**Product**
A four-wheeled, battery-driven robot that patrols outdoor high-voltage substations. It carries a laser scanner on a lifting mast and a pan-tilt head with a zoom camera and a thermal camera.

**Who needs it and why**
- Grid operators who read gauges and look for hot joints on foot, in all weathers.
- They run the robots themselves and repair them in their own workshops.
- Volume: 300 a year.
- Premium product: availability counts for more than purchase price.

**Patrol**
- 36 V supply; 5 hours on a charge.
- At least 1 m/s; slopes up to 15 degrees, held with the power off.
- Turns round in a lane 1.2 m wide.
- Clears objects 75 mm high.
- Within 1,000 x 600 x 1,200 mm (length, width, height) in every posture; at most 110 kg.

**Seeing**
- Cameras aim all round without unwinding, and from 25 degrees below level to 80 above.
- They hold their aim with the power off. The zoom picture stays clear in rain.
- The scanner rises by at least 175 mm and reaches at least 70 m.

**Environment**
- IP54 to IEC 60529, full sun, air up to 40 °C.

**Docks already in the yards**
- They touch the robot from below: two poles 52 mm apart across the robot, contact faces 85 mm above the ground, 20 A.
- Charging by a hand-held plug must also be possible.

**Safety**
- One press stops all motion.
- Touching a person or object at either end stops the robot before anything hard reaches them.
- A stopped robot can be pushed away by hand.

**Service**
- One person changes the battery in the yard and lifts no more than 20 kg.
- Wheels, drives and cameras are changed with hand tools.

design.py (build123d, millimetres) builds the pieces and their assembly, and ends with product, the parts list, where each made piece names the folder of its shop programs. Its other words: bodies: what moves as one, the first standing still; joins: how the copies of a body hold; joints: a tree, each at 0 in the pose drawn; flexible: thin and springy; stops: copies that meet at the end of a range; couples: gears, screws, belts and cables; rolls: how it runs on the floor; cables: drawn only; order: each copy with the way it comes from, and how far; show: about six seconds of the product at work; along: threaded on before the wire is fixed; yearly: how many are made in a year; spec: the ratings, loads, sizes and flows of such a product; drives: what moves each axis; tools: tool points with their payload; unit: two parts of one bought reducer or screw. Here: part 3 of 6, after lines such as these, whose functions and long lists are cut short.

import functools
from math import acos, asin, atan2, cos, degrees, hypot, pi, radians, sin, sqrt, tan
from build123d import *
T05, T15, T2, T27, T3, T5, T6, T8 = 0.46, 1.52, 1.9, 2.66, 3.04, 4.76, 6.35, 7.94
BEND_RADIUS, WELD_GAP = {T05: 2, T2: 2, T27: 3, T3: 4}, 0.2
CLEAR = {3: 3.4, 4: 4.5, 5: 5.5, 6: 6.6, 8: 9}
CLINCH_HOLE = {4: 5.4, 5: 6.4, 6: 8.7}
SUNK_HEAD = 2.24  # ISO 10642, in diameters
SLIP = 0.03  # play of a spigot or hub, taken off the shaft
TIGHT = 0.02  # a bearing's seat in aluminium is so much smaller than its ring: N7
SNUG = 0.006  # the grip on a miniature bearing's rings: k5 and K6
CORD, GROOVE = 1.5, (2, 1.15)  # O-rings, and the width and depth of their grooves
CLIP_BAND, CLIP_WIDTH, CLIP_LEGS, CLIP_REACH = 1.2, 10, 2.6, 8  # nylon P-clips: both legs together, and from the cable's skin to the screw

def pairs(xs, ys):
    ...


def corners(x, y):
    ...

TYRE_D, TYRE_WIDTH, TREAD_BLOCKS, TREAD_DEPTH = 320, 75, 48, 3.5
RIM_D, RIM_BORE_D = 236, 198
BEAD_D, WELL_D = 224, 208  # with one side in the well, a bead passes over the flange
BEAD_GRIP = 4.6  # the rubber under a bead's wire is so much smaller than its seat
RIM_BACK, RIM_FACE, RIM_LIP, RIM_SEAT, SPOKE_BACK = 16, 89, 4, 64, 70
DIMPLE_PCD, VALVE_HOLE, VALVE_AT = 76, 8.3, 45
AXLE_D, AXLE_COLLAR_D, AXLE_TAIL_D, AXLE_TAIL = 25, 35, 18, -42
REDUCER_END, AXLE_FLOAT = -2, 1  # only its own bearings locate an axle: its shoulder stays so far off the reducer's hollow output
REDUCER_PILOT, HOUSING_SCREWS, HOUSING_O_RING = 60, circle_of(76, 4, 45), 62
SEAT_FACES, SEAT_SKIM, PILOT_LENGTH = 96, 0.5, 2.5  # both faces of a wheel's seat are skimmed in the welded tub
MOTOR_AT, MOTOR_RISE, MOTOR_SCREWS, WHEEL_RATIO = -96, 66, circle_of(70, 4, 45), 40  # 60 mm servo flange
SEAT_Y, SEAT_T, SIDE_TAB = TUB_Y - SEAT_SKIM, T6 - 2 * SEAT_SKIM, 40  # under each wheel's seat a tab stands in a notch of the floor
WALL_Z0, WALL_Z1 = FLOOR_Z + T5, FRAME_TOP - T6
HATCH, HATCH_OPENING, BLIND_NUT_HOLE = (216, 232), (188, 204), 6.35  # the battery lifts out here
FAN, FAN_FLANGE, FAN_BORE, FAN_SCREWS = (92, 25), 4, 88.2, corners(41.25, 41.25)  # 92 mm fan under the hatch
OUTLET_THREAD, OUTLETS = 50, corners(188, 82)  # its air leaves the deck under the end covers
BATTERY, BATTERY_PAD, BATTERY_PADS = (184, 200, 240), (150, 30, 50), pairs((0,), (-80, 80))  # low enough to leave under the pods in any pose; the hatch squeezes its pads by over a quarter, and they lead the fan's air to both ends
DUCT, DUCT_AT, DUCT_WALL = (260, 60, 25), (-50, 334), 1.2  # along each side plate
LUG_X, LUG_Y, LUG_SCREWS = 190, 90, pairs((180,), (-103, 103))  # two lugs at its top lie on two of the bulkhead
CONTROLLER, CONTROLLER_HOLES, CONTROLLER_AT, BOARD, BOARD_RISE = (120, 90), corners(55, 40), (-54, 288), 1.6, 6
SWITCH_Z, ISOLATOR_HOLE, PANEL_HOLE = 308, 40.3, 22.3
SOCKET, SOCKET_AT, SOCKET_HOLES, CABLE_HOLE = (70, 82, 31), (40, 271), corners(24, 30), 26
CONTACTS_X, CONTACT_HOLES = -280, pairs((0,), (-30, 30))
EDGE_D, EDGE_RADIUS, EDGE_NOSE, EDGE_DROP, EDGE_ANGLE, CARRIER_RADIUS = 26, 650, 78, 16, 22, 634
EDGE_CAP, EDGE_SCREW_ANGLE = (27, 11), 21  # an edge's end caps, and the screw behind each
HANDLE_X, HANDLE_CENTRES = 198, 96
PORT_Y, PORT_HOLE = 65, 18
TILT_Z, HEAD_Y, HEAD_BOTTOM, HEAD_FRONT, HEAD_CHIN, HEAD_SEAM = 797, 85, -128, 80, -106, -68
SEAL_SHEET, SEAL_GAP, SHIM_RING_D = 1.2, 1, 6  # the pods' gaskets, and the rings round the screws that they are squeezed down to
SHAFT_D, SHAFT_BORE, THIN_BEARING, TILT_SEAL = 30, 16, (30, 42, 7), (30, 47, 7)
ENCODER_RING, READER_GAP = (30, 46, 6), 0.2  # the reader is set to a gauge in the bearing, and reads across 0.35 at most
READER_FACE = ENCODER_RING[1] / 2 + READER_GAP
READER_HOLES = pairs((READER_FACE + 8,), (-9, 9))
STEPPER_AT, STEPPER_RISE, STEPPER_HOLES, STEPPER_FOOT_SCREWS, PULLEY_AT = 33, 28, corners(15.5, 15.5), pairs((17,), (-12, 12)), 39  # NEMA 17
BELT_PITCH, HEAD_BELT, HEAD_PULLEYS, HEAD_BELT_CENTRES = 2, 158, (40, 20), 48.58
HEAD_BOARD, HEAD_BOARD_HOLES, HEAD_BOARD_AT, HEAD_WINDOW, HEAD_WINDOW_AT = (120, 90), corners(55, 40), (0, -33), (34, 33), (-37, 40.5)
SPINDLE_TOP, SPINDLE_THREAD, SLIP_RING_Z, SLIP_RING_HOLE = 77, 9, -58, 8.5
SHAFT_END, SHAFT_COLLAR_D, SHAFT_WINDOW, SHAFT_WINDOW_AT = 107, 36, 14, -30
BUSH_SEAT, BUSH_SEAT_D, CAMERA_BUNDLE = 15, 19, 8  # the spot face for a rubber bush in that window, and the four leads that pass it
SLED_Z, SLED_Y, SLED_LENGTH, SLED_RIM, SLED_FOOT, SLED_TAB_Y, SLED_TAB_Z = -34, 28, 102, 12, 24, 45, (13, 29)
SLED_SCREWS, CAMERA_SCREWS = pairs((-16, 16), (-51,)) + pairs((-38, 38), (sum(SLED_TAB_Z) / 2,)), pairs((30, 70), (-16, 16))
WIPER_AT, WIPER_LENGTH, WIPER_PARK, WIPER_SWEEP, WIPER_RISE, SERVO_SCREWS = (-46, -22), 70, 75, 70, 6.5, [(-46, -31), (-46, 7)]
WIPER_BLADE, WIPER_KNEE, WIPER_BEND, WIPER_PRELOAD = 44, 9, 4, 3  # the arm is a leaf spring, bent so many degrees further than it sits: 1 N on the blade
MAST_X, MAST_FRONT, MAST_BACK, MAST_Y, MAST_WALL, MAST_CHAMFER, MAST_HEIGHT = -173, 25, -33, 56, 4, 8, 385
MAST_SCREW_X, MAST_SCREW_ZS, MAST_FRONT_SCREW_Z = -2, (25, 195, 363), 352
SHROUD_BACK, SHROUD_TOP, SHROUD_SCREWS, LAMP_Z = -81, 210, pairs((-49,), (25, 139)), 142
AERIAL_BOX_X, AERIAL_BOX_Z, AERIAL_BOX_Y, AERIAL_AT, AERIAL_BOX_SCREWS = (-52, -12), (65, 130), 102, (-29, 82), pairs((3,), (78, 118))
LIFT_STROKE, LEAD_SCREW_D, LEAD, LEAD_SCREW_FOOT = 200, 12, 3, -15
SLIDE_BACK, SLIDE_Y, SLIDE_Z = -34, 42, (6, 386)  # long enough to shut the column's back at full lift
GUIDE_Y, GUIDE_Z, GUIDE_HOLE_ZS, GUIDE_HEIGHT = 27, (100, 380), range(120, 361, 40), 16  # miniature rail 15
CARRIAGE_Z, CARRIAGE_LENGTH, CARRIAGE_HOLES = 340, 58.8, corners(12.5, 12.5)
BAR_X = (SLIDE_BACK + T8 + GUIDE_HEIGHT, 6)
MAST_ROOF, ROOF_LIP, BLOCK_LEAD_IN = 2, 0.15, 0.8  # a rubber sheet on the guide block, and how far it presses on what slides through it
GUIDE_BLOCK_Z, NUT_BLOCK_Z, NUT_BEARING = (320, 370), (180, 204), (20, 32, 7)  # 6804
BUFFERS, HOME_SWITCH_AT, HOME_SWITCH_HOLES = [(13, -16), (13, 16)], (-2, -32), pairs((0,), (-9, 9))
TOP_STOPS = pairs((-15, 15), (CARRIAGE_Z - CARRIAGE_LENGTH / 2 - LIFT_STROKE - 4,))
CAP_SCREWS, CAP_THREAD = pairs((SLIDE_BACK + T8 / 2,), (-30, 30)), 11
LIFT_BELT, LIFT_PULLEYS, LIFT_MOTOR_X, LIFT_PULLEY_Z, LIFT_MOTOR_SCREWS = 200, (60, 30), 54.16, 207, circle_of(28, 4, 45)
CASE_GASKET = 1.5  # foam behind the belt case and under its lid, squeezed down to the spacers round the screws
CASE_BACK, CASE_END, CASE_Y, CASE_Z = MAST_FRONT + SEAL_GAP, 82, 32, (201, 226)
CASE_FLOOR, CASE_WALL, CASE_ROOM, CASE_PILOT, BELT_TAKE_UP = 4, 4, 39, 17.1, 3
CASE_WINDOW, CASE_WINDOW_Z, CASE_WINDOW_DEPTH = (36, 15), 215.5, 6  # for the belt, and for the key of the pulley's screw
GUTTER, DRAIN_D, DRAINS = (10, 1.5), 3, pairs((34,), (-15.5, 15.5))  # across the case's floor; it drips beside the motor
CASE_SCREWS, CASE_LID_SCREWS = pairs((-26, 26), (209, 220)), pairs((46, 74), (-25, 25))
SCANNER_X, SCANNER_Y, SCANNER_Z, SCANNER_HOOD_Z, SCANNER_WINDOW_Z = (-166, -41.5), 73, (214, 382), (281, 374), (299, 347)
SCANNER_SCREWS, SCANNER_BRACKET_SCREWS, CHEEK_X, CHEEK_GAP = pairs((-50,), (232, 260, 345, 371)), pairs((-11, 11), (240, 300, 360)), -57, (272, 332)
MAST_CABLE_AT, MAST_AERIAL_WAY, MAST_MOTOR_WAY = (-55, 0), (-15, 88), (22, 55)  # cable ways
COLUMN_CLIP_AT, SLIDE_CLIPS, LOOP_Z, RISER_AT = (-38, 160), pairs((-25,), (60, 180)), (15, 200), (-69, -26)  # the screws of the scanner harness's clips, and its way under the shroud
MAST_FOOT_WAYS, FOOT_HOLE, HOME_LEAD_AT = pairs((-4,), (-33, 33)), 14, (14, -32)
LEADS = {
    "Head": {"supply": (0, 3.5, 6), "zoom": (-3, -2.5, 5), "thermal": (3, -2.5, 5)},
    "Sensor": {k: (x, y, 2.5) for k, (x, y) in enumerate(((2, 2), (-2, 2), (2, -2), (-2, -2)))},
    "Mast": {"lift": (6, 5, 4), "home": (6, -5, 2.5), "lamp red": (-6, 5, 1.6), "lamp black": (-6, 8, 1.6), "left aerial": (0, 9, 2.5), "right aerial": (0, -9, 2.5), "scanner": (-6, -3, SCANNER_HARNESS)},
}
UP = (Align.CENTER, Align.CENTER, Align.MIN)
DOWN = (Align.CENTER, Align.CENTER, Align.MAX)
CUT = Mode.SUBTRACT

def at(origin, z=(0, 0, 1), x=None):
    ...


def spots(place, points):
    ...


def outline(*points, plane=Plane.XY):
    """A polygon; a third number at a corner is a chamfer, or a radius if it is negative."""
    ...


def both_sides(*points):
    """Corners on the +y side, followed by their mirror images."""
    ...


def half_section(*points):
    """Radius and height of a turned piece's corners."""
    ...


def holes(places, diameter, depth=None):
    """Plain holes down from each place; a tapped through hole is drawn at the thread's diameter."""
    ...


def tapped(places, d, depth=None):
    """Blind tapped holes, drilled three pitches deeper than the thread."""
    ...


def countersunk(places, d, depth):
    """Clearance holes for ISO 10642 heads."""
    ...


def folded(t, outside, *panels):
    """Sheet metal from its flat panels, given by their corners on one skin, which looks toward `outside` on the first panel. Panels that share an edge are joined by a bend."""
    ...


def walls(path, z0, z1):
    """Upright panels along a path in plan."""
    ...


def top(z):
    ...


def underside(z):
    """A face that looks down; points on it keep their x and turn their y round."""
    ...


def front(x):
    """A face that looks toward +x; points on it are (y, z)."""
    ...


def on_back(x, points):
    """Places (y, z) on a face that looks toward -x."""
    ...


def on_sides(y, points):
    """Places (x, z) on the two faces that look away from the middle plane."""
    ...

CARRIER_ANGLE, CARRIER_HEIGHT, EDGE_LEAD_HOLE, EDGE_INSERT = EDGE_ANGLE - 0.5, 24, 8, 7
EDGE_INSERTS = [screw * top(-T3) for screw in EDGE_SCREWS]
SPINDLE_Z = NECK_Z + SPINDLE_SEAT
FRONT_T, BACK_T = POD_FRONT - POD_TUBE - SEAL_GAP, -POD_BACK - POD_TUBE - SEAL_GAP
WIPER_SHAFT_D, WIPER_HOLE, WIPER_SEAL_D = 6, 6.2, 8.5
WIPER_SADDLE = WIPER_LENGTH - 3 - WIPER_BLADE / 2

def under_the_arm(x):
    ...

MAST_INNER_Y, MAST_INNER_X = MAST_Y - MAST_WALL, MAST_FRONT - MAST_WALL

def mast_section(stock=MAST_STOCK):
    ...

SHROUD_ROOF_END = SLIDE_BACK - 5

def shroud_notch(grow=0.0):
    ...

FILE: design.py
def make_mast_shroud():
    path = both_sides((MAST_BACK, MAST_Y), (SHROUD_BACK + MAST_CHAMFER, MAST_Y), (SHROUD_BACK, MAST_Y - MAST_CHAMFER))
    sides, edge = walls(path, 0.5, SHROUD_TOP), MAST_Y - T2 - WELD_GAP
    roof = both_sides((SHROUD_BACK, edge - MAST_CHAMFER - 1), (SHROUD_BACK + MAST_CHAMFER + 1, edge), (SHROUD_ROOF_END, edge))
    with BuildPart() as shroud:
        add(folded(T2, (0, 1, 0), *sides, [(*p, SHROUD_TOP) for p in roof]))
        extrude(shroud_notch(), amount=-T2, mode=CUT)
        holes(on_sides(MAST_Y, SHROUD_SCREWS), CLEAR[4], T2)
        holes(on_back(SHROUD_BACK, [(0, LAMP_Z)]), PANEL_HOLE, T2)
    return shroud.part


def aerial_box():
    (back, face), (low, high), wall = AERIAL_BOX_X, AERIAL_BOX_Z, MAST_Y + T2
    lid = [(x, y, high) for x, y in ((back, AERIAL_BOX_Y), (face, AERIAL_BOX_Y), (face, MAST_Y + 0.3), (back, MAST_Y + 0.3))]
    short = high - T2 - WELD_GAP
    with BuildPart() as box:
        add(folded(T2, (0, 1, 0), *walls([(back, AERIAL_BOX_Y), (face, AERIAL_BOX_Y)], low, high), lid, *walls([(back, AERIAL_BOX_Y - T2 - WELD_GAP), (back, MAST_Y + 0.3)], low, high),
                   *walls([(face, AERIAL_BOX_Y), (face, wall), (face + 23, wall)], low, short)))
        holes([top(high) * Pos(*AERIAL_AT)], 12.3, T2)
        holes(on_sides(wall, AERIAL_BOX_SCREWS)[:2], CLEAR[4], T2)
    return box.part


def make_left_aerial_box():
    return aerial_box()


def make_right_aerial_box():
    with BuildPart() as box:
        add(mirror(aerial_box(), Plane.XZ, mode=Mode.PRIVATE))
    return box.part


BAR_FACE, BAR_END = MAST_INNER_X - 0.05, MAST_INNER_Y - 0.05
GUIDE_BORE, NUT_BLOCK_BORE = LEAD_SCREW_D + 2, NUT_BEARING[1] - 3.5


def cross_bar(boss):
    """A bar between the column's walls, with a boss that bears on its front."""
    return outline(*both_sides((BAR_FACE, boss, -2), (BAR_X[1], boss, -7), (BAR_X[1], BAR_END, -1), (BAR_X[0], BAR_END, -1)))


def lead_in(low):
    """A chamfer under each end of a bar."""
    for side in (1, -1):
        extrude(outline((side * (BAR_END - BLOCK_LEAD_IN), low), (side * BAR_END, low), (side * BAR_END, low + BLOCK_LEAD_IN), plane=Plane.YZ), amount=MAST_INNER_X, both=True, mode=CUT)


CARRIAGE_SCREWS = [(side * GUIDE_Y + y, CARRIAGE_Z + z) for side in (1, -1) for y, z in CARRIAGE_HOLES]
CARRIAGE_SCREW_SEAT, CARRIAGE_SCREW_WELL = BAR_X[0] + 8.5, 6.5


def make_guide_block():
    low, high = GUIDE_BLOCK_Z
    with BuildPart() as block:
        extrude(top(low) * cross_bar(24), amount=high - low)
        lead_in(low)
        holes([(0, 0)], GUIDE_BORE)
        holes(spots(front(MAST_INNER_X), CARRIAGE_SCREWS), CLEAR[3], 40)
        holes(spots(front(MAST_INNER_X), CARRIAGE_SCREWS), CARRIAGE_SCREW_WELL, MAST_INNER_X - CARRIAGE_SCREW_SEAT)
        tapped(on_sides(BAR_END, [(MAST_SCREW_X, MAST_SCREW_ZS[2])]) + spots(front(BAR_FACE), [(0, MAST_FRONT_SCREW_Z)]), 4)
        tapped(spots(top(high), BUFFERS), 4)
        tapped(spots(top(high) * Pos(*HOME_SWITCH_AT), HOME_SWITCH_HOLES), 3)
    return block.part


def make_nut_block():
    low, high = NUT_BLOCK_Z
    with BuildPart() as block:
        with BuildSketch(Plane.XY.offset(low)):
            add(cross_bar(20))
            Circle(19.5)
            fillet([v for v in vertices() if abs(v.X - BAR_X[0]) < 0.01 and abs(v.Y) < 25], 7)
        extrude(amount=high - low)
        lead_in(low)
        holes([top(high), underside(low)], NUT_BEARING[1] - TIGHT, NUT_BEARING[2])
        holes([(0, 0)], NUT_BLOCK_BORE)
        tapped(on_sides(BAR_END, [(MAST_SCREW_X, MAST_SCREW_ZS[1])]), 4)
    return block.part


ROOF_TOP = GUIDE_BLOCK_Z[1] + MAST_ROOF


def make_mast_roof():
    """It shuts the column over carriages, nut and belt, and wipes slide, rails and lead screw; rain runs off it through the gaps beside the slide."""
    back = SLIDE_BACK + T8 - ROOF_LIP
    with BuildPart() as roof:
        with BuildSketch():
            add(outline(*both_sides((MAST_INNER_X, MAST_INNER_Y), (back, MAST_INNER_Y))))
            add(Face(mast_section(0).face().outer_wire()), mode=CUT)
            with Locations(*pairs((back,), (-GUIDE_Y, GUIDE_Y))):
                Rectangle(2 * RAIL[1], RAIL[0] - 2 * ROOF_LIP, mode=CUT)
        extrude(amount=MAST_ROOF)
        holes([(0, 0)], LEAD_SCREW_D - 2 * ROOF_LIP)
        holes(BUFFERS, CLEAR[4])
        holes(spots(Pos(*HOME_SWITCH_AT), HOME_SWITCH_HOLES), CLEAR[3])
        holes([HOME_LEAD_AT], LEADS["Mast"]["home"][2])
    return roof.part


GUIDE_SCREWS = pairs((-GUIDE_Y, GUIDE_Y), GUIDE_HOLE_ZS)


def make_slide():
    with BuildPart() as slide:
        with BuildSketch():
            with Locations((0, sum(SLIDE_Z) / 2)):
                Rectangle(2 * SLIDE_Y, SLIDE_Z[1] - SLIDE_Z[0])
        extrude(amount=T8)
        holes(GUIDE_SCREWS, 3)
        holes(TOP_STOPS + SLIDE_CLIPS, 4)
        holes(SCANNER_BRACKET_SCREWS, 5)
        tapped([at((y, SLIDE_Z[1], T8 / 2), (0, 1, 0)) for _, y in CAP_SCREWS], 4, CAP_THREAD)
    return slide.part


def make_mast_cap():
    with BuildPart() as cap:
        extrude(outline(*both_sides((MAST_FRONT, MAST_Y, MAST_CHAMFER), (SLIDE_BACK - 4, MAST_Y, -2))), amount=T6)
        countersunk(spots(top(T6), CAP_SCREWS), 4, T6)
        countersunk([top(T6)], 6, T6)
    return cap.part


GUTTER_X, CASE_LID_Z = CASE_BACK + CASE_WALL + GUTTER[0] / 2, CASE_Z[1] + SEAL_GAP


def case_plan():
    return outline(*both_sides((CASE_BACK, CASE_Y), (CASE_END, CASE_Y, -6)))


def case_room():
    with BuildSketch() as room:
        add(outline(*both_sides((LIFT_MOTOR_X, CASE_ROOM / 2), (CASE_BACK + CASE_WALL, CASE_ROOM / 2, -GUTTER[0] / 2))))
        with Locations((LIFT_MOTOR_X, 0)):
            Circle(CASE_ROOM / 2)
    return room.sketch.face()


def make_belt_case():
    """Walled all round; what creeps in along the lead screw, or condenses, runs into the gutter and out."""
    low, high = CASE_Z
    with BuildPart() as case:
        extrude(top(low) * case_plan(), amount=high - low)
        extrude(top(low + CASE_FLOOR) * case_room(), amount=high - low, mode=CUT)
        with BuildSketch(front(CASE_BACK) * Pos(0, CASE_WINDOW_Z)):
            RectangleRounded(*CASE_WINDOW, 4)
        extrude(amount=CASE_WINDOW_DEPTH, mode=CUT)
        with BuildSketch(Pos(GUTTER_X, 0, low + CASE_FLOOR)):
            SlotOverall(CASE_ROOM, GUTTER[0], rotation=90)
        extrude(amount=-GUTTER[1], mode=CUT)
        holes(DRAINS, DRAIN_D)
        with BuildSketch(Plane.XY.offset(low)):  # the motor slides to take the belt and to tighten it
            with Locations((LIFT_MOTOR_X, 0)):
                SlotCenterToCenter(BELT_TAKE_UP, CASE_PILOT)
                with Locations(*LIFT_MOTOR_SCREWS):
                    SlotCenterToCenter(BELT_TAKE_UP, CLEAR[3])
        extrude(amount=CASE_FLOOR, mode=CUT)
        tapped(on_back(CASE_BACK, CASE_SCREWS), 4)
        tapped(spots(top(high), CASE_LID_SCREWS), 3)
    return case.part


def make_belt_case_lid():
    with BuildPart() as lid:
        extrude(case_plan(), amount=T2)
        holes(CASE_LID_SCREWS, CLEAR[3])
    return lid.part


def make_belt_case_gasket():
    """Between column and case; it reaches up behind the lid."""
    low, high = CASE_Z[0], CASE_LID_Z + T2
    with BuildPart() as gasket:
        with BuildSketch():
            with Locations((0, (low + high) / 2)):
                RectangleRounded(2 * CASE_Y, high - low, 1)
            with Locations((0, CASE_WINDOW_Z)):
                RectangleRounded(*CASE_WINDOW, 4, mode=CUT)
        extrude(amount=CASE_GASKET)
        holes(CASE_SCREWS, SHIM_RING_D)
    return gasket.part


def make_case_lid_gasket():
    with BuildPart() as gasket:
        extrude(case_plan(), amount=CASE_GASKET)
        extrude(case_room(), amount=CASE_GASKET, mode=CUT)
        holes(CASE_LID_SCREWS, SHIM_RING_D)
    return gasket.part


def make_scanner_bracket():
    y, (low, high) = SCANNER_Y + T3, (SCANNER_Z[0] + 4, SCANNER_Z[1])
    with BuildPart() as bracket:
        add(folded(T3, (0, 1, 0), *walls(both_sides((CHEEK_X, y), (SLIDE_BACK, y)), low, high)))
        with BuildSketch(Plane.YZ.offset(SLIDE_BACK)):
            with Locations(*[(side * y, sum(CHEEK_GAP) / 2) for side in (1, -1)]):
                RectangleRounded(32, CHEEK_GAP[1] - CHEEK_GAP[0], 4)
        extrude(amount=-40, mode=CUT)
        holes(spots(front(SLIDE_BACK), SCANNER_BRACKET_SCREWS), CLEAR[5], T3)
        holes(on_sides(y, SCANNER_SCREWS), CLEAR[5], T3)
    return bracket.part


def circuit_board(size, pattern):
    with BuildPart() as board:
        with BuildSketch():
            RectangleRounded(*size, 2)
        extrude(amount=BOARD)
        holes(pattern, 3.2)
    return board.part


def make_controller_board():
    return circuit_board(CONTROLLER, CONTROLLER_HOLES)


def make_head_board():
    return circuit_board(HEAD_BOARD, HEAD_BOARD_HOLES)


# ---------------------------------------------------------------- Bought: fasteners, bearings and seals

CAP_HEAD, BUTTON_HEAD, HEX_KEY = {3: 5.5, 4: 7, 5: 8.5, 6: 10, 8: 13}, {3: 5.7, 4: 7.6, 5: 9.5, 6: 10.5, 8: 14}, {3: 2, 4: 2.5, 5: 3, 6: 4, 8: 5}
CAP, BUTTON, SUNK, GRUB = "ISO4762", "ISO7380", "ISO10642", "ISO4026"


def turned(*points):
    with BuildPart() as part:
        revolve(half_section(*points), Axis.Z)
    return part.part


def make_ring(bore, outside, width):
    return turned((bore / 2, 0), (outside / 2, 0), (outside / 2, width), (bore / 2, width))


def hexagon(across, z0, z1, mode=Mode.ADD):
    with BuildSketch(Plane.XY.offset(z0)) as flats:
        RegularPolygon(across / 2, 6, major_radius=False)
    extrude(flats.sketch, amount=z1 - z0, mode=mode)


@functools.cache
def make_screw(standard, d, length):
    r, cap, button = d / 2, CAP_HEAD[d] / 2, BUTTON_HEAD[d] / 2
    head = {CAP: [(r, 0), (cap, 0), (cap, d, d / 10), (0, d)], BUTTON: [(r, 0), (button, 0), (button, 0.1 * d), (0.62 * button, 0.55 * d, -0.7 * d), (0, 0.55 * d)], SUNK: [(r, (1 - SUNK_HEAD) * r), (SUNK_HEAD * r, 0), (0, 0)], GRUB: [(r, 0), (0, 0)]}[standard]
    with BuildPart() as screw:
        revolve(half_section((0, -length), (r, -length, 0.12 * d), *head), Axis.Z)
        hexagon(HEX_KEY[d] * {CAP: 1.25, GRUB: 0.8}.get(standard, 1), head[-1][1] - 0.4 * d, head[-1][1], CUT)
    return screw.part


def screw_heads(places, d):
    """The sunk heads of a bought unit's own screws."""
    with Locations(*places):
        Cylinder(CAP_HEAD[d] / 2 + 0.4, 1.5, align=DOWN, mode=CUT)
        Cylinder(CAP_HEAD[d] / 2, 1.5, align=DOWN)
    with BuildSketch(*places) as sockets:
        RegularPolygon(HEX_KEY[d] / 2, 6, major_radius=False)
    extrude(sockets.sketch, amount=-1.5, mode=CUT)


def make_dowel(d, length):
    return turned((0, 0), (d / 2, 0, d / 10), (d / 2, length, d / 10), (0, length))


def make_clinch_nut(d):
    body, height = {4: (7.9, 2), 5: (8.7, 2), 6: (11, 4)}[d]
    return turned((d / 2, -0.9), (CLINCH_HOLE[d] / 2, -0.9), (CLINCH_HOLE[d] / 2, 0), (body / 2, 0), (body / 2, height), (d / 2, height))


def make_panel_nut(d, across, height):
    with BuildPart() as nut:
        hexagon(across, 0, height)
        holes([(0, 0)], d)
    return nut.part


def make_standoff(d, length, stud):
    with BuildPart() as standoff:
        hexagon(CAP_HEAD[d], 0, length)
        Cylinder(d / 2, stud, align=DOWN)
        holes([top(length)], d, min(length - 1, 10))
    return standoff.part


def make_slotted_nut(d, face, outside):
    """A KM nut; its narrow face lies on z = 0."""
    with BuildPart() as nut:
        revolve(half_section((d / 2, 0), (face / 2, 0), (outside / 2, 1.8), (outside / 2, 7), (d / 2, 7)), Axis.Z)
        with PolarLocations(outside / 2, 4):
            Box(4, 5, 20, mode=CUT)
    return nut.part


def make_key(width, height, length):
    with BuildPart() as key:
        with BuildSketch():
            SlotOverall(length, width)
        extrude(amount=height)
    return key.part


def make_inner_ring(bearing, outside):
    return make_ring(bearing[0], outside, bearing[2])


def make_outer_ring(bearing, inside):
    bore, outside, width = bearing
    return turned((inside / 2, 0), (outside / 2, 0, 0.3), (outside / 2, width, 0.3), (inside / 2, width))

def make_seal(bore, outside, width):
    """The air side lies on z = 0."""
    r, rim = bore / 2, outside / 2
    return turned((r + 1.5, 0), (rim, 0, 0.6), (rim, width, 0.6), (rim - 2.3, width), (rim - 2.3, 2), (r + 2.2, 2), (r + 2.5, width - 0.4), (r + 1.6, width - 0.4), (r, width - 2), (r + 1.4, 2))


def make_grommet(hole, bore, panel):
    """The panel's front lies on z = 0."""
    r, lip = hole / 2, hole / 2 + 2
    return turned((bore / 2, 1.5), (lip, 1.5, -1), (lip, 0), (r, 0), (r, -panel), (r + 1, -panel), (r, -panel - 1.5), (bore / 2, -panel - 1.5))


def make_o_ring(bore):
    with BuildPart() as ring:
        Torus((bore + CORD) / 2, CORD / 2)
    return ring.part


CONNECTORS = {16: (19, 8, 4, 28, 3), 20: (24, 11, 4, 28, 3), 32: (36, 11, 4, 38, 4)}  # sockets with their plugs, by thread: across flats, length of thread, height of hexagon and of all, locknut
SOCKET_BARREL, PLUG_FOOT = 16, 7


def make_socket(d):
    across, thread, foot, *_ = CONNECTORS[d]
    with BuildPart() as socket:
        revolve(half_section((0, -thread), (d / 2, -thread), (d / 2, SOCKET_BARREL, 0.5), (d / 2 - 2, SOCKET_BARREL), (d / 2 - 2, PLUG_FOOT), (0, PLUG_FOOT)), Axis.Z)
        hexagon(across, 0, foot)
        with Locations((d / 2 - 2, 0, PLUG_FOOT)):  # the key
            Box(2, 2, SOCKET_BARREL - PLUG_FOOT - 1, align=UP)
    return socket.part


def make_plug(d):
    """As it sits on its socket: a coupling ring, the insert, and a shell whose seal closes round the leads."""
    r, height = d / 2, CONNECTORS[d][3]
    with BuildPart() as plug:
        revolve(half_section((0, PLUG_FOOT), (r - 2.1, PLUG_FOOT, 0.5), (r - 2.1, SOCKET_BARREL), (r, SOCKET_BARREL), (r, PLUG_FOOT), (r + 3, PLUG_FOOT, 0.5), (r + 3, SOCKET_BARREL + 4, 0.5), (r - 1, SOCKET_BARREL + 4), (r - 1, height, 2), (0, height)), Axis.Z)
        with Locations((r - 2.6, 0, PLUG_FOOT)):
            Box(1.4, 2.2, SOCKET_BARREL - PLUG_FOOT, align=UP, mode=CUT)
    return plug.part


def make_socket_nut(d):
    return make_panel_nut(d, CONNECTORS[d][0], CONNECTORS[d][4])


def make_lock_nut():
    """ISO 10511, M4."""
    with BuildPart() as nut:
        hexagon(7, 0, 3.2)
        revolve(half_section((0, 3.2), (3.3, 3.2), (3.3, 5, 0.5), (0, 5)), Axis.Z)
        holes([(0, 0)], 4)
    return nut.part


def clip_axis(d):
    """From a P-clip's screw to the middle of the cable that it holds."""
    return Pos(-d / 2 - CLIP_REACH, 0, d / 2 + CLIP_BAND)


def make_p_clip(d):
    """Closed, about its screw; the cable runs along y."""
    x, _, z = clip_axis(d).position
    with BuildPart() as clip:
        with BuildSketch(Plane.XZ):
            with Locations((x, 0)):
                Rectangle(CLIP_WIDTH / 2 - x, CLIP_LEGS, align=Align.MIN)
            with Locations((x, z)):
                Circle(z)
                Circle(d / 2, mode=CUT)
            with Locations((x, CLIP_BAND)):
                Rectangle(CLIP_WIDTH / 2 - x, CLIP_LEGS - 2 * CLIP_BAND, align=Align.MIN, mode=CUT)
        extrude(amount=CLIP_WIDTH / 2, both=True)
        fillet(clip.edges().filter_by(Axis.Z).group_by(Axis.X)[-1], 4)
        holes([(0, 0)], 4.4)
    return clip.part


BLIND_NUT = (8.7, 9.7, 7.7)  # body, its height, and the depth of its thread


def make_blind_nut():
    body, height, depth = BLIND_NUT
    return turned((2, -1.4), (BLIND_NUT_HOLE / 2, -1.4), (BLIND_NUT_HOLE / 2, 0), (body / 2, 0), (body / 2, 2), (3, 2), (3, height, 0.8), (0, height), (0, depth), (2, depth))


def make_buffer(d, height, thread, stud):
    return turned((0, -stud), (thread / 2, -stud), (thread / 2, 0), (d / 2, 0), (d / 2, height, -0.5), (0, height))


PULLEY_HUB, PULLEY_LENGTH, PULLEY_TEETH_AT, PULLEY_SCREW_AT, BELT_WIDTH = 7, 16, 11.5, 3.5, 6  # GT2


def pulley_radius(teeth):
    return teeth * BELT_PITCH / (2 * pi) - 0.25


def make_pulley(teeth, bore, hub):
    r, flange = pulley_radius(teeth), round(pulley_radius(teeth) + 1.6, 1)
    with BuildPart() as pulley:
        revolve(half_section((bore / 2, 0), (hub / 2, 0), (hub / 2, PULLEY_HUB), (flange, PULLEY_HUB), (flange, PULLEY_HUB + 1), (r, PULLEY_HUB + 1), (r, PULLEY_LENGTH - 1), (flange, PULLEY_LENGTH - 1), (flange, PULLEY_LENGTH), (bore / 2, PULLEY_LENGTH)), Axis.Z)
        with Locations(top(PULLEY_TEETH_AT)):
            with PolarLocations(r, teeth):
                Box(1.5, 1.2, PULLEY_LENGTH - PULLEY_HUB - 2, mode=CUT)
        holes([front(hub / 2) * Pos(0, PULLEY_SCREW_AT)], 4, hub / 2)
    return pulley.part


def make_belt(teeth, centres):
    """Round the larger pulley at the origin and the smaller at x = centres; its teeth are left out"""
    large, small = (pulley_radius(n) for n in teeth)
    lean = asin((large - small) / centres)
    with BuildPart() as belt:
        for grow, mode in ((0.63, Mode.ADD), (0, CUT)):
            first, second = [(x + (r + grow) * sin(lean), (r + grow) * cos(lean)) for x, r in ((0, large), (centres, small))]
            with BuildSketch():
                with BuildLine():
                    Line(first, second)
                    ThreePointArc(second, (centres + small + grow, 0), (second[0], -second[1]))
                    Line((second[0], -second[1]), (first[0], -first[1]))
                    ThreePointArc((first[0], -first[1]), (-large - grow, 0), first)
                make_face()
            extrude(amount=BELT_WIDTH / 2, both=True, mode=mode)
    return belt.part


def make_flatted_shaft(d, z0, z1, flat_from):
    with BuildPart() as shaft:
        revolve(half_section((0, z0), (d / 2, z0), (d / 2, z1, 0.3), (0, z1)), Axis.Z)
        with Locations((d / 2 - 0.5, 0, flat_from)):
            Box(2, d, z1, align=(Align.MIN, Align.CENTER, Align.MIN), mode=CUT)
    return shaft.part


# ---------------------------------------------------------------- Bought: wheels and their drives


def make_tyre():
    crown, half, bead, seat, lip = TYRE_D / 2, TYRE_WIDTH / 2, (RIM_FACE - RIM_BACK) / 2 - RIM_LIP, (BEAD_D - BEAD_GRIP) / 2, RIM_D / 2
    carcass = both_sides((crown, 9), (crown - 9, half, -20), (lip + 8, half, -10), (lip + 0.5, bead), (seat, bead), (seat, bead - 10), (lip + 10, half - 7, -8), (crown - 16, half - 7, -14), (crown - 9, 9))
    floor = [(crown - TREAD_DEPTH - drop, z) for z, drop in ((6.5, 0), (19.5, 3), (half + 1, 20))]  # of the grooves between five rows of blocks
    rows = [([(floor[0][0], -floor[0][1]), floor[0]], 0), *[([(r, side * z) for r, z in floor[k:k + 2]], stagger) for side in (1, -1) for k, stagger in ((0, 0.5), (1, 0))]]
    centre = top((RIM_BACK + RIM_FACE) / 2)
    with BuildPart() as tyre:
        revolve(centre * half_section(*carcass), Axis.Z)
        for r, z in floor[:2]:
            add([centre * top(side * z - 1.5) * make_ring(2 * r - 1, TYRE_D + 2, 3) for side in (1, -1)], mode=CUT)
        for (first, second), stagger in rows:
            groove = Solid.extrude(centre * outline(first, second, (crown + 1, second[1]), (crown + 1, first[1]), plane=Plane.XZ.offset(-2.5)), Vector(0, -5, 0))
            add([groove.rotate(Axis.Z, 360 * (k + stagger + 0.25) / TREAD_BLOCKS) for k in range(TREAD_BLOCKS)], mode=CUT)
    return tyre.part


def make_valve():
    r = VALVE_HOLE / 2
    return turned((0, 3), (6, 3, 1), (6, 0), (r, 0), (r, -4.5), (r + 0.7, -4.5), (3, -12), (3, -14), (4, -14), (4, -22, 1), (0, -22))


REDUCER_FLANGE, REDUCER_BOX, MOTOR_SQUARE, MOTOR_FLANGE, MOTOR_LENGTH, MOTOR_SHAFT, MOTOR_PILOT = 70, 68, 60, 7, 128, 14, 50
MOTOR = at((0, MOTOR_RISE, MOTOR_AT), (0, 1, 0), (1, 0, 0))  # the motor's face on the reducer; its y points inward
OUTPUT_BEARING, OUTPUT_BEARING_AT = (42, 9), -10  # it locates the hollow output in the case


def make_reducer_case():
    with BuildPart() as case:
        with BuildSketch(Plane.XY.offset(-SEAT_T)):
            RectangleRounded(REDUCER_FLANGE, REDUCER_FLANGE, 6)
        extrude(amount=-12)
        revolve(half_section((0, PILOT_LENGTH - SEAT_T), ((REDUCER_PILOT - SLIP) / 2, PILOT_LENGTH - SEAT_T, 0.5), ((REDUCER_PILOT - SLIP) / 2, -SEAT_T), (32, -SEAT_T), (32, MOTOR_AT), (0, MOTOR_AT)), Axis.Z)
        with BuildSketch(Plane.XY.offset(MOTOR_AT)):
            RectangleRounded(REDUCER_BOX, REDUCER_BOX, 8)
        extrude(amount=REDUCER_BOX / 2, both=True)
        with Locations(MOTOR):
            Cylinder(29, MOTOR_RISE - 20, align=DOWN)
            Box(MOTOR_SQUARE, MOTOR_SQUARE, 12, align=DOWN)
        holes([top(0)], 30.2, 12 - MOTOR_AT + 0.1)
        holes([top(OUTPUT_BEARING_AT + 0.05)], OUTPUT_BEARING[0] + 0.2, OUTPUT_BEARING[1] + 0.1)
        holes([MOTOR], MOTOR_PILOT, 4)
        holes([MOTOR], 24.2, MOTOR_RISE)
        holes([MOTOR * top(-33.95)], 32.2, 8.1)  # the input's bearing
        holes(spots(top(-SEAT_T), HOUSING_SCREWS), 6, 12)
        holes(spots(MOTOR, MOTOR_SCREWS), 5, 12)
    return case.part


def make_reducer_output():
    with BuildPart() as output:
        with Locations(top(OUTPUT_BEARING_AT)):
            Cylinder(OUTPUT_BEARING[0] / 2, OUTPUT_BEARING[1], align=DOWN)
            Cylinder(AXLE_TAIL_D / 2, OUTPUT_BEARING[1], align=DOWN, mode=CUT)
        revolve(half_section((AXLE_TAIL_D / 2, REDUCER_END, 1), (15, REDUCER_END), (15, MOTOR_AT - 12), (0, MOTOR_AT - 12), (0, AXLE_TAIL - 2), (AXLE_TAIL_D / 2, AXLE_TAIL - 2)), Axis.Z)
        Box(6, AXLE_TAIL_D / 2 + 2.8, 2 - AXLE_TAIL, align=(Align.CENTER, Align.MIN, Align.MAX), mode=CUT)
    return output.part


def make_reducer_input():
    with BuildPart() as sleeve:
        revolve(half_section((MOTOR_SHAFT / 2, -5, 0.5), (12, -5), (12, -34), (16, -34), (16, -42), (12, -42), (12, 16 - MOTOR_RISE), (0, 16 - MOTOR_RISE), (0, -30), (MOTOR_SHAFT / 2, -30)), Axis.Z)
        Box(5, MOTOR_SHAFT / 2 + 2.3, 30, align=(Align.CENTER, Align.MIN, Align.MAX), mode=CUT)
    return sleeve.part


MOTOR_PLUG = (0, -MOTOR_SQUARE / 2 - 9, 74)  # its lead leaves toward the flange


def make_wheel_motor():
    with BuildPart() as motor:
        with BuildSketch():
            RectangleRounded(MOTOR_SQUARE, MOTOR_SQUARE, 3)
        extrude(amount=MOTOR_LENGTH)
        chamfer(motor.edges().group_by(Axis.Z)[-1], 2)
        with Locations(*spots(top(MOTOR_FLANGE), corners(MOTOR_SQUARE / 2 - 2, MOTOR_SQUARE / 2 - 2))):
            Cylinder(10, MOTOR_LENGTH, align=UP, mode=CUT)
        Cylinder((MOTOR_PILOT - SLIP) / 2, 3, align=DOWN)
        with Locations(MOTOR_PLUG):
            Box(24, 18, 30, align=UP)
        holes(MOTOR_SCREWS, CLEAR[5])
        holes([underside(-3)], MOTOR_SHAFT + 0.1, 63.05)
        holes([top(60.05)], 26.4, 40.1)
    return motor.part


def make_wheel_rotor():
    with BuildPart() as rotor:
        revolve(half_section((0, -30), (MOTOR_SHAFT / 2, -30, 0.5), (MOTOR_SHAFT / 2, 20), (13, 20), (13, 60), (0, 60)), Axis.Z)
        add(Pos(0, MOTOR_SHAFT / 2 - 3, -18) * at((0, 0, 0), (0, 1, 0), (0, 0, 1)) * make_key(5, 5, 20))
    return rotor.part


# ---------------------------------------------------------------- Bought: supply, controls and fittings

EAR, SWITCH_THREAD, ISOLATOR_THREAD = 3, 22, 40


def make_cased_unit(size, pattern, d, fins=0):
    """A cased unit on a base with screw ears."""
    length, width, height = size
    x, y = pattern[-1]
    case = (2 * x - 11, width) if x > y else (length, 2 * y - 11)
    with BuildPart() as unit:
        with BuildSketch():
            RectangleRounded(length, width, 3)
        extrude(amount=EAR)
        with BuildSketch():
            RectangleRounded(*case, 3)
        extrude(amount=height)
        if fins:
            with Locations(top(height)):
                with GridLocations((case[0] - 14) / (fins - 1), 0, fins, 1):
                    Box(4, width, 8, mode=CUT)
        holes(pattern, CLEAR[d])
    return unit.part


BATTERY_Z, BATTERY_SOCKET = WALL_Z0 + T2, (72, 40, 40)


def make_battery():
    with BuildPart() as battery:
        Box(*BATTERY, align=UP)
        fillet(battery.edges(), 4)
        with Locations((0, -BATTERY[1] / 2, BATTERY[2])):  # power and charging sockets
            Box(*BATTERY_SOCKET, align=(Align.CENTER, Align.MIN, Align.MAX), mode=CUT)
        with Locations((0, 20, BATTERY[2])):  # a sunk grip
            Box(70, 110, 42, align=DOWN, mode=CUT)
            Box(18, 110, 12, align=DOWN)
    return battery.part


def make_battery_pad():
    with BuildPart() as pad:
        Box(*BATTERY_PAD, align=UP)
    return pad.part


FAN_HUB, FAN_STRUT, FAN_BLADES = 37, (4.2, 3), 7


def make_fan_frame():
    """It blows down through its struts, which lie on z = 0."""
    side, depth = FAN
    with BuildPart() as frame:
        with BuildSketch(Plane.XY, Plane.XY.offset(depth - FAN_FLANGE)):
            RectangleRounded(side, side, 4)
        extrude(amount=FAN_FLANGE)
        Cylinder(side / 2 - 0.2, depth, align=UP)
        holes([(0, 0)], FAN_BORE)
        holes(FAN_SCREWS, 4.3)
        Cylinder(FAN_HUB / 2, FAN_STRUT[1], align=UP)
        with PolarLocations(0, 4):
            Box(side / 2 - 1, *FAN_STRUT, align=(Align.MIN, Align.CENTER, Align.MIN))
    return frame.part


def make_fan_rotor():
    """Its blades are drawn flat"""
    low, high = FAN_STRUT[1] + 0.4, FAN[1] - 0.5
    with BuildPart() as rotor:
        with Locations(top((low + high) / 2)):
            with PolarLocations(30, FAN_BLADES):
                Box(30, 25, 1.2, rotation=(48, 0, 0))
            Cylinder(FAN_BORE / 2 - 1.2, high - low, mode=Mode.INTERSECT)
        revolve(half_section((0, low), (FAN_HUB / 2, low), (FAN_HUB / 2, high, -1.5), (0, high)), Axis.Z)
    return rotor.part


FILTER, FILTER_BASE, FILTER_MAT, FILTER_WALL = 96, 3, 5, 1.5


def make_filter_base():
    """The fan's finger guard; the gasket in a groove of its underside is not drawn"""
    with BuildPart() as base:
        with BuildSketch():
            RectangleRounded(FILTER, FILTER, 4)
            for k in range(4):
                Circle(FAN_BORE / 2 - 8 * k, mode=CUT)
                Circle(FAN_BORE / 2 - 8 * k - 6)
            for angle in (0, 90):
                Rectangle(FILTER - 2, 3, rotation=angle)
        extrude(amount=FILTER_BASE)
        countersunk(spots(top(FILTER_BASE), FAN_SCREWS), 4, FILTER_BASE)
    return base.part


def make_filter_mat():
    with BuildPart() as mat:
        with BuildSketch():
            RectangleRounded(FILTER, FILTER, 4)
        extrude(amount=FILTER_MAT)
    return mat.part


def make_filter_cover():
    """It clips over the base and holds the mat; its catches are not drawn"""
    room = FILTER_BASE + FILTER_MAT
    with BuildPart() as cover:
        with BuildSketch(Plane.XY.offset(0.5)):
            RectangleRounded(FILTER + 2 * FILTER_WALL, FILTER + 2 * FILTER_WALL, 4 + FILTER_WALL)
        extrude(amount=room + FILTER_WALL - 0.5)
        with BuildSketch():
            RectangleRounded(FILTER, FILTER, 4)
        extrude(amount=room, mode=CUT)
        with GridLocations(22, 22, 4, 4):
            Box(20, 20, room + FILTER_WALL, align=UP, mode=CUT)
    return cover.part


OUTLET_STUD, OUTLET_NUT, OUTLET_PIPE, OUTLET_WINDOW, OUTLET_FLEECE = 14, (60, 7), 26, 10, 14


def make_outlet():
    """A standpipe under a hood, with a ring of fleece behind its windows; the O-ring in its flange is not drawn"""
    r = OUTLET_THREAD / 2
    with BuildPart() as outlet:
        revolve(half_section((r - 3, -OUTLET_STUD), (r, -OUTLET_STUD, 1), (r, 0), (r + 4, 0), (r + 4, 3), (r - 1, 3), (r - 1, OUTLET_PIPE), (r - 3, OUTLET_PIPE)), Axis.Z)
        with Locations(top(OUTLET_PIPE)):
            with PolarLocations(r - 3, 6):
                Box(8, 18, OUTLET_WINDOW, align=DOWN, mode=CUT)
        revolve(half_section((0, OUTLET_PIPE), (r + 5.5, OUTLET_PIPE), (r + 5.5, 12), (r + 7, 12), (r + 7, OUTLET_PIPE + 2, -3), (0, OUTLET_PIPE + 2)), Axis.Z)
    return outlet.part


FUSE_PLUG = (20, 76, 26)


def make_fuse_plug():
    """It latches into the fuse block through the deck; its leads leave sideways."""
    with BuildPart() as plug:
        Box(*FUSE_PLUG, align=DOWN)
        fillet(plug.edges().filter_by(Axis.Z), 4)
        with Locations((-FUSE_PLUG[0] / 2, 0, -8)):  # the latch, toward the hatch
            Box(6, 14, 14, align=DOWN)
    return plug.part


def make_duct():
    """With its cover on; the slots in its flanks are left out"""
    length, width, depth = DUCT
    with BuildPart() as duct:
        Box(*DUCT, align=UP)
        with Locations(top(DUCT_WALL)):
            Box(length, width - 2 * DUCT_WALL, depth - 2 * DUCT_WALL, align=UP, mode=CUT)
    return duct.part


def make_edge_trim():
    with BuildPart() as trim:
        with BuildSketch(Plane.XZ):
            with Locations((0, -1.5)):
                RectangleRounded(T3 + 3, 6, 1.4)
            Rectangle(T3, 8, align=(Align.CENTER, Align.MAX), mode=CUT)
        extrude(amount=LUG_Y - 5, both=True)
    return trim.part


def make_release_switch():
    with BuildPart() as switch:
        revolve(half_section((0, -13), (SWITCH_THREAD / 2, -13), (SWITCH_THREAD / 2, 0), (14.75, 0), (14.75, 11, -1.2), (0, 11)), Axis.Z)
        with BuildSketch(Plane.XY.offset(11)):
            SlotOverall(26, 7)
        extrude(amount=14)
    return switch.part


def make_isolator():
    with BuildPart() as isolator:
        revolve(half_section((0, -45), (ISOLATOR_THREAD / 2, -45, 1), (ISOLATOR_THREAD / 2, 0), (25, 0), (25, 6, 2), (17, 6), (16, 12, 1), (0, 12)), Axis.Z)
        with BuildSketch(Plane.XY.offset(6)):
            SlotOverall(42, 10, rotation=30)
        extrude(amount=16)
    return isolator.part


def make_stop_button_body():
    return turned((0, -13), (SWITCH_THREAD / 2, -13), (SWITCH_THREAD / 2, 0), (14.75, 0), (14.75, 11, -1.2), (9.1, 11), (9.1, 5), (0, 5))


def make_stop_button_head():
    return turned((0, 10), (9, 10), (9, 20), (20, 20, -1.5), (20, 39, -9.5), (0, 39))


def make_stop_button_contacts():
    with BuildPart() as contacts:
        with Locations(top(-13)):
            Box(29.5, 29.5, 6, align=DOWN)
            Box(38, 20, 34, align=DOWN)
    return contacts.part


def make_charging_socket():
    width, height, depth = SOCKET
    with BuildPart() as socket:
        Box(width, height, depth - 7, align=UP)
        with Locations((0, 2, 0)):  # the spring flap
            Box(width - 6, height - 10, depth, align=UP)
        fillet(socket.edges().filter_by(Axis.Z), 6)
        chamfer(socket.edges().group_by(Axis.Z)[-1], 2)
        holes([at((*p, 0), (0, 0, -1)) for p in SOCKET_HOLES], 4, 9)
    return socket.part


CONTACT_BLOCK, CONTACT_PLATE = (50, 100, 12), (40, 30, 3)


def make_contact_block():
    with BuildPart() as block:
        Box(*CONTACT_BLOCK, align=DOWN)
        chamfer(block.edges().group_by(Axis.Z)[0], 4)
        holes(CONTACT_HOLES, 5, 9)
    return block.part


def make_contact_plate():
    with BuildPart() as plate:
        Box(*CONTACT_PLATE, align=DOWN)
        chamfer(plate.edges().group_by(Axis.Z)[0], 2)
    return plate.part


def make_safety_edge():
    """A hollow bulb on a soft neck, with a cap on each end; it is drawn solid"""
    cap_d, cap = EDGE_CAP
    bulb = EDGE_ANGLE - degrees(cap / 2 / EDGE_RADIUS)
    with BuildPart() as edge:
        with BuildSketch(Plane.XZ.rotated((0, 0, -CARRIER_ANGLE))):
            with Locations((EDGE_RADIUS, -EDGE_DROP)):
                Rectangle(EDGE_RADIUS - CARRIER_RADIUS, 18, align=(Align.MAX, Align.CENTER))
        revolve(axis=Axis.Z, revolution_arc=2 * CARRIER_ANGLE)
        with BuildSketch(Plane.XZ.rotated((0, 0, -bulb))):
            with Locations((EDGE_RADIUS, -EDGE_DROP)):
                Circle(EDGE_D / 2)
        revolve(axis=Axis.Z, revolution_arc=2 * bulb)
        for side in (1, -1):
            add(Rot(0, 0, side * EDGE_ANGLE) * at((EDGE_RADIUS, 0, -EDGE_DROP), (0, side, 0)) * turned((0, -cap), (cap_d / 2, -cap), (cap_d / 2, 0, -5), (0, 0)))
        holes([insert * top(1) for insert in EDGE_INSERTS], 4, EDGE_INSERT + 1)
    return edge.part


HANDLE_HEIGHT, HANDLE_WIDTH, HANDLE_SEAT = 30, 16, 6


def make_handle():
    foot, span = HANDLE_CENTRES / 2 + 11, HANDLE_CENTRES / 2 - 9
    with BuildPart() as handle:
        with BuildSketch(Plane.XZ):
            with BuildLine():
                ThreePointArc((-foot, 0), (0, HANDLE_HEIGHT), (foot, 0))
                ThreePointArc((span, 0), (0, HANDLE_HEIGHT - 9), (-span, 0))
                for side in (1, -1):
                    Line((side * span, 0), (side * foot, 0))
            make_face()
        extrude(amount=HANDLE_WIDTH / 2, both=True)
        fillet(handle.edges().filter_by(GeomType.CIRCLE), 3)
        feet = pairs((-HANDLE_CENTRES / 2, HANDLE_CENTRES / 2), (0,))
        holes(feet, CLEAR[5])
        holes(spots(top(HANDLE_HEIGHT), feet), 9, HANDLE_HEIGHT - HANDLE_SEAT)
    return handle.part


KNOB_D, KNOB_STUD = 32, 20


def make_star_knob():
    with BuildPart() as knob:
        with BuildSketch(Plane.XY.offset(10)) as star:
            Circle(KNOB_D / 2)
            with PolarLocations(18, 7):
                Circle(4.8, mode=CUT)
            fillet(star.vertices(), 2)
        extrude(amount=11)
        chamfer(knob.edges().group_by(Axis.Z)[-1], 1)
        revolve(half_section((0, -KNOB_STUD), (3, -KNOB_STUD, 0.6), (3, 0), (6, 0), (6, 10), (0, 10)), Axis.Z)
    return knob.part


SONAR_DEPTH = 18


def make_sonar():
    r = PORT_HOLE / 2 - 0.1
    return turned((0, -SONAR_DEPTH), (r, -SONAR_DEPTH, 1), (r, 0), (11, 0), (10, 2), (7.5, 2), (7, 1.2), (0, 1.2))


# ---------------------------------------------------------------- Bought: in the head and the pods

STEPPER_SQUARE, STEPPER_LENGTH, STEPPER_SHAFT = 42.3, 40, 24


def make_stepper():
    with BuildPart() as stepper:
        Box(STEPPER_SQUARE, STEPPER_SQUARE, STEPPER_LENGTH, align=DOWN)
        chamfer(stepper.edges().filter_by(Axis.Z), 4)
        Cylinder(11, 2, align=UP)
        holes(STEPPER_HOLES, 3, 4.5)
        holes([top(2)], 5.1, 22.05)
    return stepper.part


def make_encoder_ring():
    bore, outside, width = ENCODER_RING
    r = (bore + SLIP / 2) / 2
    return turned((r, 0), (17, 0), (17, 0.6), (outside / 2, 0.6), (outside / 2, width), (r, width))


READER = (13, 26, 5)


def make_encoder_reader():
    with BuildPart() as reader:
        with Locations((READER_FACE, 0, 0)):
            Box(*READER, align=(Align.MIN, Align.CENTER, Align.MIN))
        holes(READER_HOLES, CLEAR[3])
    return reader.part


SLIP_RING_PIN, PIN_GROMMET_BORE = (5, 56), 4.8  # it only keeps the case from turning, and is pushed into a soft grommet of the drive plate
SLIP_RING_TOP, SLIP_RING_BACK = 33, -18  # from the spindle's top
SLIP_RING_LUG = TILT_Z + SLIP_RING_Z - SPINDLE_Z - SPINDLE_TOP


def make_slip_ring_case():
    with BuildPart() as case:
        with Locations((SLIP_RING_BACK, 0, 1.5)):
            Box(32, 28, 10, align=(Align.MIN, Align.CENTER, Align.MIN))
        revolve(half_section((0, 1.5), (11, 1.5), (11, SLIP_RING_TOP, 1), (0, SLIP_RING_TOP)), Axis.Z)
        holes([underside(1.5)], 8.1, 23.55)
        holes(on_back(SLIP_RING_BACK, [(0, SLIP_RING_LUG)]), 3, 8)
    return case.part


def make_slip_ring_rotor():
    r = SHAFT_BORE / 2 - 0.05
    return turned((0, -10), (r, -10, 0.5), (r, 0), (10, 0), (10, 1), (4, 1), (4, 25), (0, 25))


BUSH_BORE, BUSH_FLANGE = 10, (18, 2.5)


def make_shaft_bush():
    """It lines the tilt shaft's window down into the bore, and its mouths are round."""
    bore, r, (flange, high), foot = BUSH_BORE / 2, SHAFT_WINDOW / 2 + 0.1, BUSH_FLANGE, SHAFT_BORE / 2 - 1 - BUSH_SEAT
    return turned((bore, foot, -1), (r, foot, 0.5), (r, 0), (flange / 2, 0), (flange / 2, high, -1), (bore, high, -2))


CAMERA_BACK = 20


def camera(width, height, face, lens, tip):
    """A block on the sled, with its lens on the pod's axis."""
    with BuildPart() as block:
        with Locations((CAMERA_BACK, 0, SLED_Z)):
            Box(face - CAMERA_BACK, width, height, align=(Align.MIN, Align.CENTER, Align.MIN))
        chamfer(block.edges().filter_by(Axis.X).group_by(Axis.Z)[-1], 6)
        add(front(face) * turned((0, 0), (lens / 2, 0), (lens / 2, tip - face, 1), (lens / 2 - 3, tip - face), (lens / 2 - 5, tip - face - 3), (0, tip - face - 1)))
        holes([at((*p, SLED_Z), (0, 0, -1)) for p in CAMERA_SCREWS], 3, 5.5)
    return block.part


def make_zoom_camera():
    return camera(50, 60, 108, 48, 124)


def make_thermal_camera():
    return camera(46, 57, 80, 42, 124)


def make_window(d, thickness):
    return turned((0, 0), (d / 2, 0, 0.3), (d / 2, thickness, 0.3), (0, thickness))


SERVO_DEPTH, SERVO_EAR, WIPER_Z, WIPER_COLLAR = 28, 2.5, FRONT_T + WIPER_RISE, (5.3, 10, 1)
WIPER_TOP = WIPER_Z + T05 + WIPER_COLLAR[2]


def make_wiper_servo():
    (x, low), (_, high) = SERVO_SCREWS
    with BuildPart() as servo:
        with Locations((x, (low + high) / 2, 0)):
            Box(12, high - low + 6, SERVO_EAR, align=DOWN)
            Box(12, high - low - 7, SERVO_DEPTH, align=DOWN)
        holes(SERVO_SCREWS, CLEAR[3])
        holes([Pos(*WIPER_AT)], 6.1, 10.05)
    return servo.part


def make_wiper_shaft():
    with BuildPart() as shaft:
        add(make_flatted_shaft(5, 0, WIPER_TOP - 0.2, WIPER_Z))
        revolve(half_section((0, -10), (WIPER_SHAFT_D / 2, -10), (WIPER_SHAFT_D / 2, WIPER_Z), (0, WIPER_Z)), Axis.Z)
        holes([top(WIPER_TOP)], 3, 8)
    return shaft.part


def make_wiper_blade():
    """It rocks on the saddle in its middle, so that the lip bears evenly on the glass."""
    back, lip = under_the_arm(WIPER_SADDLE) - 0.8, -WIPER_RISE - 0.1
    with BuildPart() as blade:
        extrude(outline((-2, back), (2, back), (2, back - 1.2), (0.3, back - 1.8), (0.2, lip), (-0.2, lip), (-0.3, back - 1.8), (-2, back - 1.2), plane=Plane.YZ.offset(WIPER_SADDLE)), amount=WIPER_BLADE / 2, both=True)
        near, far = WIPER_SADDLE - 2.5, WIPER_SADDLE + 2.5
        extrude(outline((near, back), (far, back), (far, under_the_arm(far)), (near, under_the_arm(near)), plane=Plane.XZ), amount=2, both=True)
    return blade.part


# ---------------------------------------------------------------- Bought: on the mast

RAIL, CARRIAGE_WIDTH, RAIL_SEAT = (15, 10), 32, 5.5


def rail_section(play=0.0):
    half, high = RAIL[0] / 2 + play, RAIL[1] + play
    return outline(*[(y, z) for z, y in both_sides((0, half), (6, half), (7.2, half - 1.2), (8.4, half), (high, half))], plane=Plane.XZ)


def make_guide_rail():
    """It lies on z = 0 and runs along y."""
    with BuildPart() as rail:
        extrude(Pos(0, GUIDE_Z[0], 0) * rail_section(), amount=GUIDE_Z[1] - GUIDE_Z[0], dir=(0, 1, 0))
        holes(pairs((0,), GUIDE_HOLE_ZS), 3.5)
        holes(spots(top(RAIL[1]), pairs((0,), GUIDE_HOLE_ZS)), 6, RAIL[1] - RAIL_SEAT)
    return rail.part


def make_carriage():
    with BuildPart() as carriage:
        with Locations(top(GUIDE_HEIGHT)):
            Box(CARRIAGE_WIDTH, CARRIAGE_LENGTH, 12, align=DOWN)
        extrude(rail_section(0.03), amount=CARRIAGE_LENGTH, both=True, mode=CUT)
        holes(spots(top(GUIDE_HEIGHT), CARRIAGE_HOLES), 3, 4)
    return carriage.part


def make_lead_screw():
    r = LEAD_SCREW_D / 2
    return turned((0, LEAD_SCREW_FOOT), (r, LEAD_SCREW_FOOT, 1.5), (r, SLIDE_Z[1], 0.5), (3, SLIDE_Z[1]), (3, SLIDE_Z[1] - 16), (0, SLIDE_Z[1] - 16))


def make_lead_nut():
    (low, high), r, bore = NUT_BLOCK_Z, (NUT_BEARING[0] + SNUG) / 2, LEAD_SCREW_D / 2 + 0.03
    with BuildPart() as nut:
        revolve(half_section((bore, low - 3), (r, low - 3, 0.5), (r, low - 1.2), (r - 0.5, low - 1.2), (r - 0.5, low), (r, low), (r, high), (11.75, high), (11.75, LIFT_PULLEY_Z), (r, LIFT_PULLEY_Z), (r, LIFT_PULLEY_Z + PULLEY_LENGTH, 0.5), (bore, LIFT_PULLEY_Z + PULLEY_LENGTH)), Axis.Z)
        with Locations((r - 0.5, 0, LIFT_PULLEY_Z)):
            Box(2, 10, 7, align=(Align.MIN, Align.CENTER, Align.MIN), mode=CUT)
    return nut.part


def make_snap_ring():
    with BuildPart() as ring:
        add(make_ring(NUT_BEARING[0] - 1, 23, 1.2))
        Box(20, 3, 5, align=(Align.MIN, Align.CENTER, Align.CENTER), mode=CUT)
    return ring.part


LIFT_MOTOR_D, LIFT_MOTOR_CAP, LIFT_MOTOR_LENGTH = 45, 36, 156


def make_lift_motor():
    r = LIFT_MOTOR_D / 2
    with BuildPart() as motor:
        revolve(half_section((0, 2), (8.5, 2), (8.5, 0), (r, 0, 0.5), (r, -48), (r - 1, -48), (r - 1, -50), (r, -50), (r, -122), (r + 1, -122), (r + 1, -126), (LIFT_MOTOR_CAP / 2, -126), (LIFT_MOTOR_CAP / 2, -LIFT_MOTOR_LENGTH, 2), (0, -LIFT_MOTOR_LENGTH)), Axis.Z)
        with Locations((0, MAST_MOTOR_WAY[0], MAST_MOTOR_WAY[1] - CASE_Z[0])):  # the lead's outlet
            Box(16, 10, 12)
        holes(LIFT_MOTOR_SCREWS, 3, 6)
        holes([top(2)], 8.1, 22.05)
    return motor.part


HOME_SWITCH, HOME_SWITCH_SEAT = (12, 26, 12), 5  # 2 mm under the lowered cap


def make_home_switch():
    with BuildPart() as switch:
        Box(*HOME_SWITCH, align=UP)
        holes(HOME_SWITCH_HOLES, CLEAR[3])
        holes(spots(top(HOME_SWITCH[2]), HOME_SWITCH_HOLES), 6, HOME_SWITCH[2] - HOME_SWITCH_SEAT)
    return switch.part


def make_tie_mount():
    with BuildPart() as mount:
        Box(12, 16, 11, align=DOWN)
        with Locations(top(-8.5)):
            Box(5, 20, 1.6, mode=CUT)
        holes([top(0)], 4, 7)
    return mount.part
